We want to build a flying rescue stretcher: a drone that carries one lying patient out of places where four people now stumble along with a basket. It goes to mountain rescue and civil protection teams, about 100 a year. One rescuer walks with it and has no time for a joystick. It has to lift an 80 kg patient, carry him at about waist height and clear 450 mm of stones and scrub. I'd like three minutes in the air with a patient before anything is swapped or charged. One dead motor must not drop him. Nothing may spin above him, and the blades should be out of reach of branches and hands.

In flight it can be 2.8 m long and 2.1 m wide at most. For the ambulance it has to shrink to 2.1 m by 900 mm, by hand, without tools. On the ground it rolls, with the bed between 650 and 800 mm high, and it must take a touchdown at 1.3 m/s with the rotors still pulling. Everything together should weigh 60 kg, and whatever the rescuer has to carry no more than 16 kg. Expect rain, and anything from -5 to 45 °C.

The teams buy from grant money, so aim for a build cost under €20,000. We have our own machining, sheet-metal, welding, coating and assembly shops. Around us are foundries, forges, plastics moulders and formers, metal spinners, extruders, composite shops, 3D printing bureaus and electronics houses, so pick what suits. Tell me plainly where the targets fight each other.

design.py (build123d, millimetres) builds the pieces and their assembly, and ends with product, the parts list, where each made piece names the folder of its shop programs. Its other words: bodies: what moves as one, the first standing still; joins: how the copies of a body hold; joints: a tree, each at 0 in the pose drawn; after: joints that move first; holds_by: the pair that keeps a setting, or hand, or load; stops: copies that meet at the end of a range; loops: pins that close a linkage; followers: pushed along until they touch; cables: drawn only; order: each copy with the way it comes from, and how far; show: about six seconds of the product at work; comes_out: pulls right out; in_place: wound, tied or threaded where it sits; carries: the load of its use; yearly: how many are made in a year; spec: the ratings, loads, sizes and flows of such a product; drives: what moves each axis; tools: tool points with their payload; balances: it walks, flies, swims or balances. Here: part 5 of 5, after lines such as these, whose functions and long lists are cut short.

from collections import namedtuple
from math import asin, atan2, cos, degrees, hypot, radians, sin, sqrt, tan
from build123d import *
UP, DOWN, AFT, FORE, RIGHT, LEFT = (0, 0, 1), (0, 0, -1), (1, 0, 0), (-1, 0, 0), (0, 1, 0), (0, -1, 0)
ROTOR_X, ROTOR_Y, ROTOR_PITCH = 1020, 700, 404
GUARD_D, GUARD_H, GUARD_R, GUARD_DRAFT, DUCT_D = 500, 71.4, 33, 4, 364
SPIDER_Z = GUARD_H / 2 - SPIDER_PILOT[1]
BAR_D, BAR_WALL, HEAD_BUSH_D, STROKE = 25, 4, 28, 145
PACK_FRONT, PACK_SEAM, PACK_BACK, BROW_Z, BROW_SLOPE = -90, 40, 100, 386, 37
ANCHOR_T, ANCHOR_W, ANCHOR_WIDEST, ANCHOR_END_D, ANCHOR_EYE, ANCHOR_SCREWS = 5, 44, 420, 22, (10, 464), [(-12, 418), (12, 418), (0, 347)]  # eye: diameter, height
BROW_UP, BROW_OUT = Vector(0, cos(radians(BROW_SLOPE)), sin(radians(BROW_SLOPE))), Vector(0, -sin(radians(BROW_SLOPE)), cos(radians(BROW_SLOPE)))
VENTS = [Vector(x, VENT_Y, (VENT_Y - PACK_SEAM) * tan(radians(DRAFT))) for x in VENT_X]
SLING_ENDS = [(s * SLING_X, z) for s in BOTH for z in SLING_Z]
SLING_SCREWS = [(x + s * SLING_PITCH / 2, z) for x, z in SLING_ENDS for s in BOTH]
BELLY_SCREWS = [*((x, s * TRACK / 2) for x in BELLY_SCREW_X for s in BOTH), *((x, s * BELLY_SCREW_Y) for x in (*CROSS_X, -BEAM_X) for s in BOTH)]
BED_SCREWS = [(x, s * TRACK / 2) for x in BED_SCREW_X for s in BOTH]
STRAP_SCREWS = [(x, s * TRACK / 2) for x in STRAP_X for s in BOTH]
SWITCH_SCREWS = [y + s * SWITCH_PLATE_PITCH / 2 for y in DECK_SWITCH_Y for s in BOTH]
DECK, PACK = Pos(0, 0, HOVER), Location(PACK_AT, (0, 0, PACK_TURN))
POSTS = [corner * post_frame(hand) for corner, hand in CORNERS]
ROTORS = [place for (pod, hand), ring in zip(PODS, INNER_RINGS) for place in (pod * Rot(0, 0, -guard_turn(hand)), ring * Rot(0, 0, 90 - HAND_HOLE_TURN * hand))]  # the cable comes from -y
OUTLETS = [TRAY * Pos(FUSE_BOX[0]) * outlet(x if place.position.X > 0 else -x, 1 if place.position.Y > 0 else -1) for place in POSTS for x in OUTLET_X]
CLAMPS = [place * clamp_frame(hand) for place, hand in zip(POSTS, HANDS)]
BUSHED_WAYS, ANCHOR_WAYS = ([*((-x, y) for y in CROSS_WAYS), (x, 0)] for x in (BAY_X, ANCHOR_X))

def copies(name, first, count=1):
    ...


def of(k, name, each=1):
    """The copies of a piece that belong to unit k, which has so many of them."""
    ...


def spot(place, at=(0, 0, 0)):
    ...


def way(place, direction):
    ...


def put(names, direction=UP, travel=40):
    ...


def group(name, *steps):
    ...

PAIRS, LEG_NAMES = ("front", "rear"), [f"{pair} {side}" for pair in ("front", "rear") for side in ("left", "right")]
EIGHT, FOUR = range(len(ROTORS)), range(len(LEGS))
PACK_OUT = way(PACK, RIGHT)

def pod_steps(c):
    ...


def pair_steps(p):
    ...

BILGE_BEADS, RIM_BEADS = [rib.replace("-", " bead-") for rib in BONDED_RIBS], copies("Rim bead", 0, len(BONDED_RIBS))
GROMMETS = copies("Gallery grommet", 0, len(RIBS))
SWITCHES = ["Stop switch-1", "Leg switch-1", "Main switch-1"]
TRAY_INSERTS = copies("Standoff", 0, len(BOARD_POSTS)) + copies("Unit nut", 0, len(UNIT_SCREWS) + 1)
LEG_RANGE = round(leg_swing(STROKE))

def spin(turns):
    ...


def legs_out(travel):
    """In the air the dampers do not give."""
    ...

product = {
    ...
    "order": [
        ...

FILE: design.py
        put(copies("Cable bush", 0, 2), LEFT), put(copies("Cable bush", 2, 2), RIGHT), put(copies("Cable bush", 4, len(BUSHED_WAYS)) + copies("Anchor bush", 0, len(ANCHOR_WAYS)), FORE),
        put(GROMMETS[::2], FORE, 15), put(GROMMETS[1::2], AFT, 15), put(copies("Belly spacer", 0, 4), DOWN, 20),
        group("tray", put(["Tray-1"]), put(TRAY_INSERTS, DOWN, 20)),
        put(["@tray"], UP, 80), put(copies("Tray washer", 0, 4), UP, 60), put(copies("Tray screw", 0, 2), RIGHT, 15), put(copies("Tray screw", 2, 2), LEFT, 15),
        put(["Fuse box-1", "Converter-1", "Backup battery-1", "Damping pad-1", "Control board-1", "Bonding lug-1"], UP, 80),
        put(["Flight controller-1", "Bonding screw-1", *copies("Unit screw", 0, 6), *copies("Board screw", 0, 4)], UP, 80),
        *(put(of(c, "Rotor plug", 2), way(OUTLETS[2 * c], UP), 15) for c in FOUR),
        put(RIM_BEADS, UP, 10), put(BILGE_BEADS, DOWN, 30), put(["Hull rim right-1"]), put(["Hull rim left-1"]), put(["Nose rim-1"]), put(copies("Rim rivet nut", 0, len(SWITCH_SCREWS)), UP, 20),
        put(["Hull tape-1", "Nose tape-1"], DOWN, 90), put(["Hull side-1"], DOWN, 90), put(["Nose side-1"], DOWN, 90),
        group("belly", put(["Belly-1"]), put(copies("Range sensor", 0, 4)), put(copies("Belly grommet", 0, 2) + copies("Belly rib", 0, 2), DOWN, 10)), put(["@belly"], DOWN, 90),
        put(copies("Belly screw", 0, len(BELLY_SCREWS)) + copies("Buffer", 0, 4), DOWN, 20),
        put(copies("Buffer screw", 0, 4), DOWN, 20), put(["Tether sensor-1"], AFT, 130), put(copies("Sensor screw", 0, 2), AFT),
        *(step for c in FOUR for step in (put(of(c, "Deck socket"), way(POSTS[c], UP), 100), put(of(c, "Socket screw", 2), way(POSTS[c], UP), 100))),
        *(group(f"switch {k}", put(of(k, "Switch plate")), put([switch]), put(of(k, "Switch nut"), DOWN)) for k, switch in enumerate(SWITCHES)),
        *(put([f"@switch {k}"]) for k in range(len(SWITCHES))), put(copies("Switch screw", 0, len(SWITCH_SCREWS)), UP, 20),
        *pair_steps(0), *pair_steps(1),
        put(["Bed panel-1"]), put(copies("Bed screw", 0, len(BED_SCREWS))), put(["Bed seal-1"]), put(["Pad-1"]),
        *(put([strap, f"Buckle-{k + 1}"]) for k, strap in enumerate(("Body strap-1", "Body strap-2", "Leg strap-1"))),
        *({"put": copies("Strap screw", k), "path": [(0, 0, 30), (60, 0, 0)]} for k in range(len(STRAP_SCREWS))),
        *(step for c in FOUR for step in (*pod_steps(c), put([f"@pod {c}"], way(POSTS[c], UP), 130), put(of(c, "Post clamp"), way(CLAMPS[c], UP), 85))),
        group("battery", put(["Pack chassis-1"]), put(["Battery module-1", "Contactor unit-1"], -PACK_OUT), put(["Battery manager-1"]), put(copies("Manager screw", 0, 2)),
              put(copies("Module washer", 0, 6), -PACK_OUT, 200), put(copies("Module screw", 0, 6), -PACK_OUT, 200)),
        group("pack front", put(["Pack front-1"]), put(copies("Pillar", 0, 4), PACK_OUT, 150), put(copies("Pack foot", 0, 2), DOWN, 10),
              *(put(names, way(PACK, BROW_OUT), 50) for names in (["Pack socket-1", "Tether plug-1"], ["Button case-1", "Stop button-1"], ["Button case-2", "Lift button-1"])),
              put(["Socket nut-1", *copies("Button nut", 0, 2)], way(PACK, -BROW_OUT), 42)),
        group("pack", put(["Pack back-1"]), put(copies("Pack heel", 0, 2), DOWN, 10), put(copies("Vent membrane", 0, len(VENTS)), UP, 10), put(["Pack seal-1"], -PACK_OUT, 15),
              put(["@battery"], -PACK_OUT, 80), put(["Tether anchor-1"], PACK_OUT, 10), put(copies("Anchor screw", 0, len(ANCHOR_SCREWS)), PACK_OUT, 15),
              put(["Shoulder strap left-1", "Shoulder strap right-1"], PACK_OUT),
              put(copies("Strap bar", 0, len(SLING_ENDS)), PACK_OUT, 6), put(copies("Shoulder screw", 0, len(SLING_SCREWS)), PACK_OUT, 13),
              put(["@pack front"], -PACK_OUT, 200), put(copies("Pillar screw", 0, 4), PACK_OUT, 22)),
        put(["@pack"]), {"put": ["Tether grip-1"], "in_place": "opened"},
    ],
    "show": [
        {"light": True, "move": spin(2), "seconds": 1, "steady": True},
        {"move": {**spin(6), **legs_out(STROKE)}, "seconds": 2, "steady": True},
        {"move": {**spin(8), **{f"{name} wheel": 360 for name in LEG_NAMES}}, "seconds": 1, "steady": True},
        {"move": {**spin(12), **legs_out(0)}, "seconds": 2, "steady": True},
    ],
    "carries": [{"on": ["Pad-1"], "newtons": 800}],
    "spec": {
        "size": [None, 2 * ROTOR_Y + GUARD_D, None],
        "grams": 60000,
        "volts": 800,
        "watts": 64000,
        "loads": [{"on": copy, "newtons": 300, "way": UP, "at": spot(ROTORS[r], (0, 0, SPIDER_Z))} for r in (0, 1) for copy in of(r, "Spider")]  # peak thrust, rounded up
        + [{"on": "Tether anchor-1", "newtons": 500, "way": -PACK_OUT, "at": spot(PACK, (0, PACK_BACK + ANCHOR_T / 2, ANCHOR_EYE[1] + ANCHOR_EYE[0]))}],  # a snatch at the tether
        "work": [{"drive": f"{pair} ram", "by": "motor", "out": f"{pair} legs", "travel": LEG_RANGE, "rated": 750} for pair in PAIRS],
    },
}
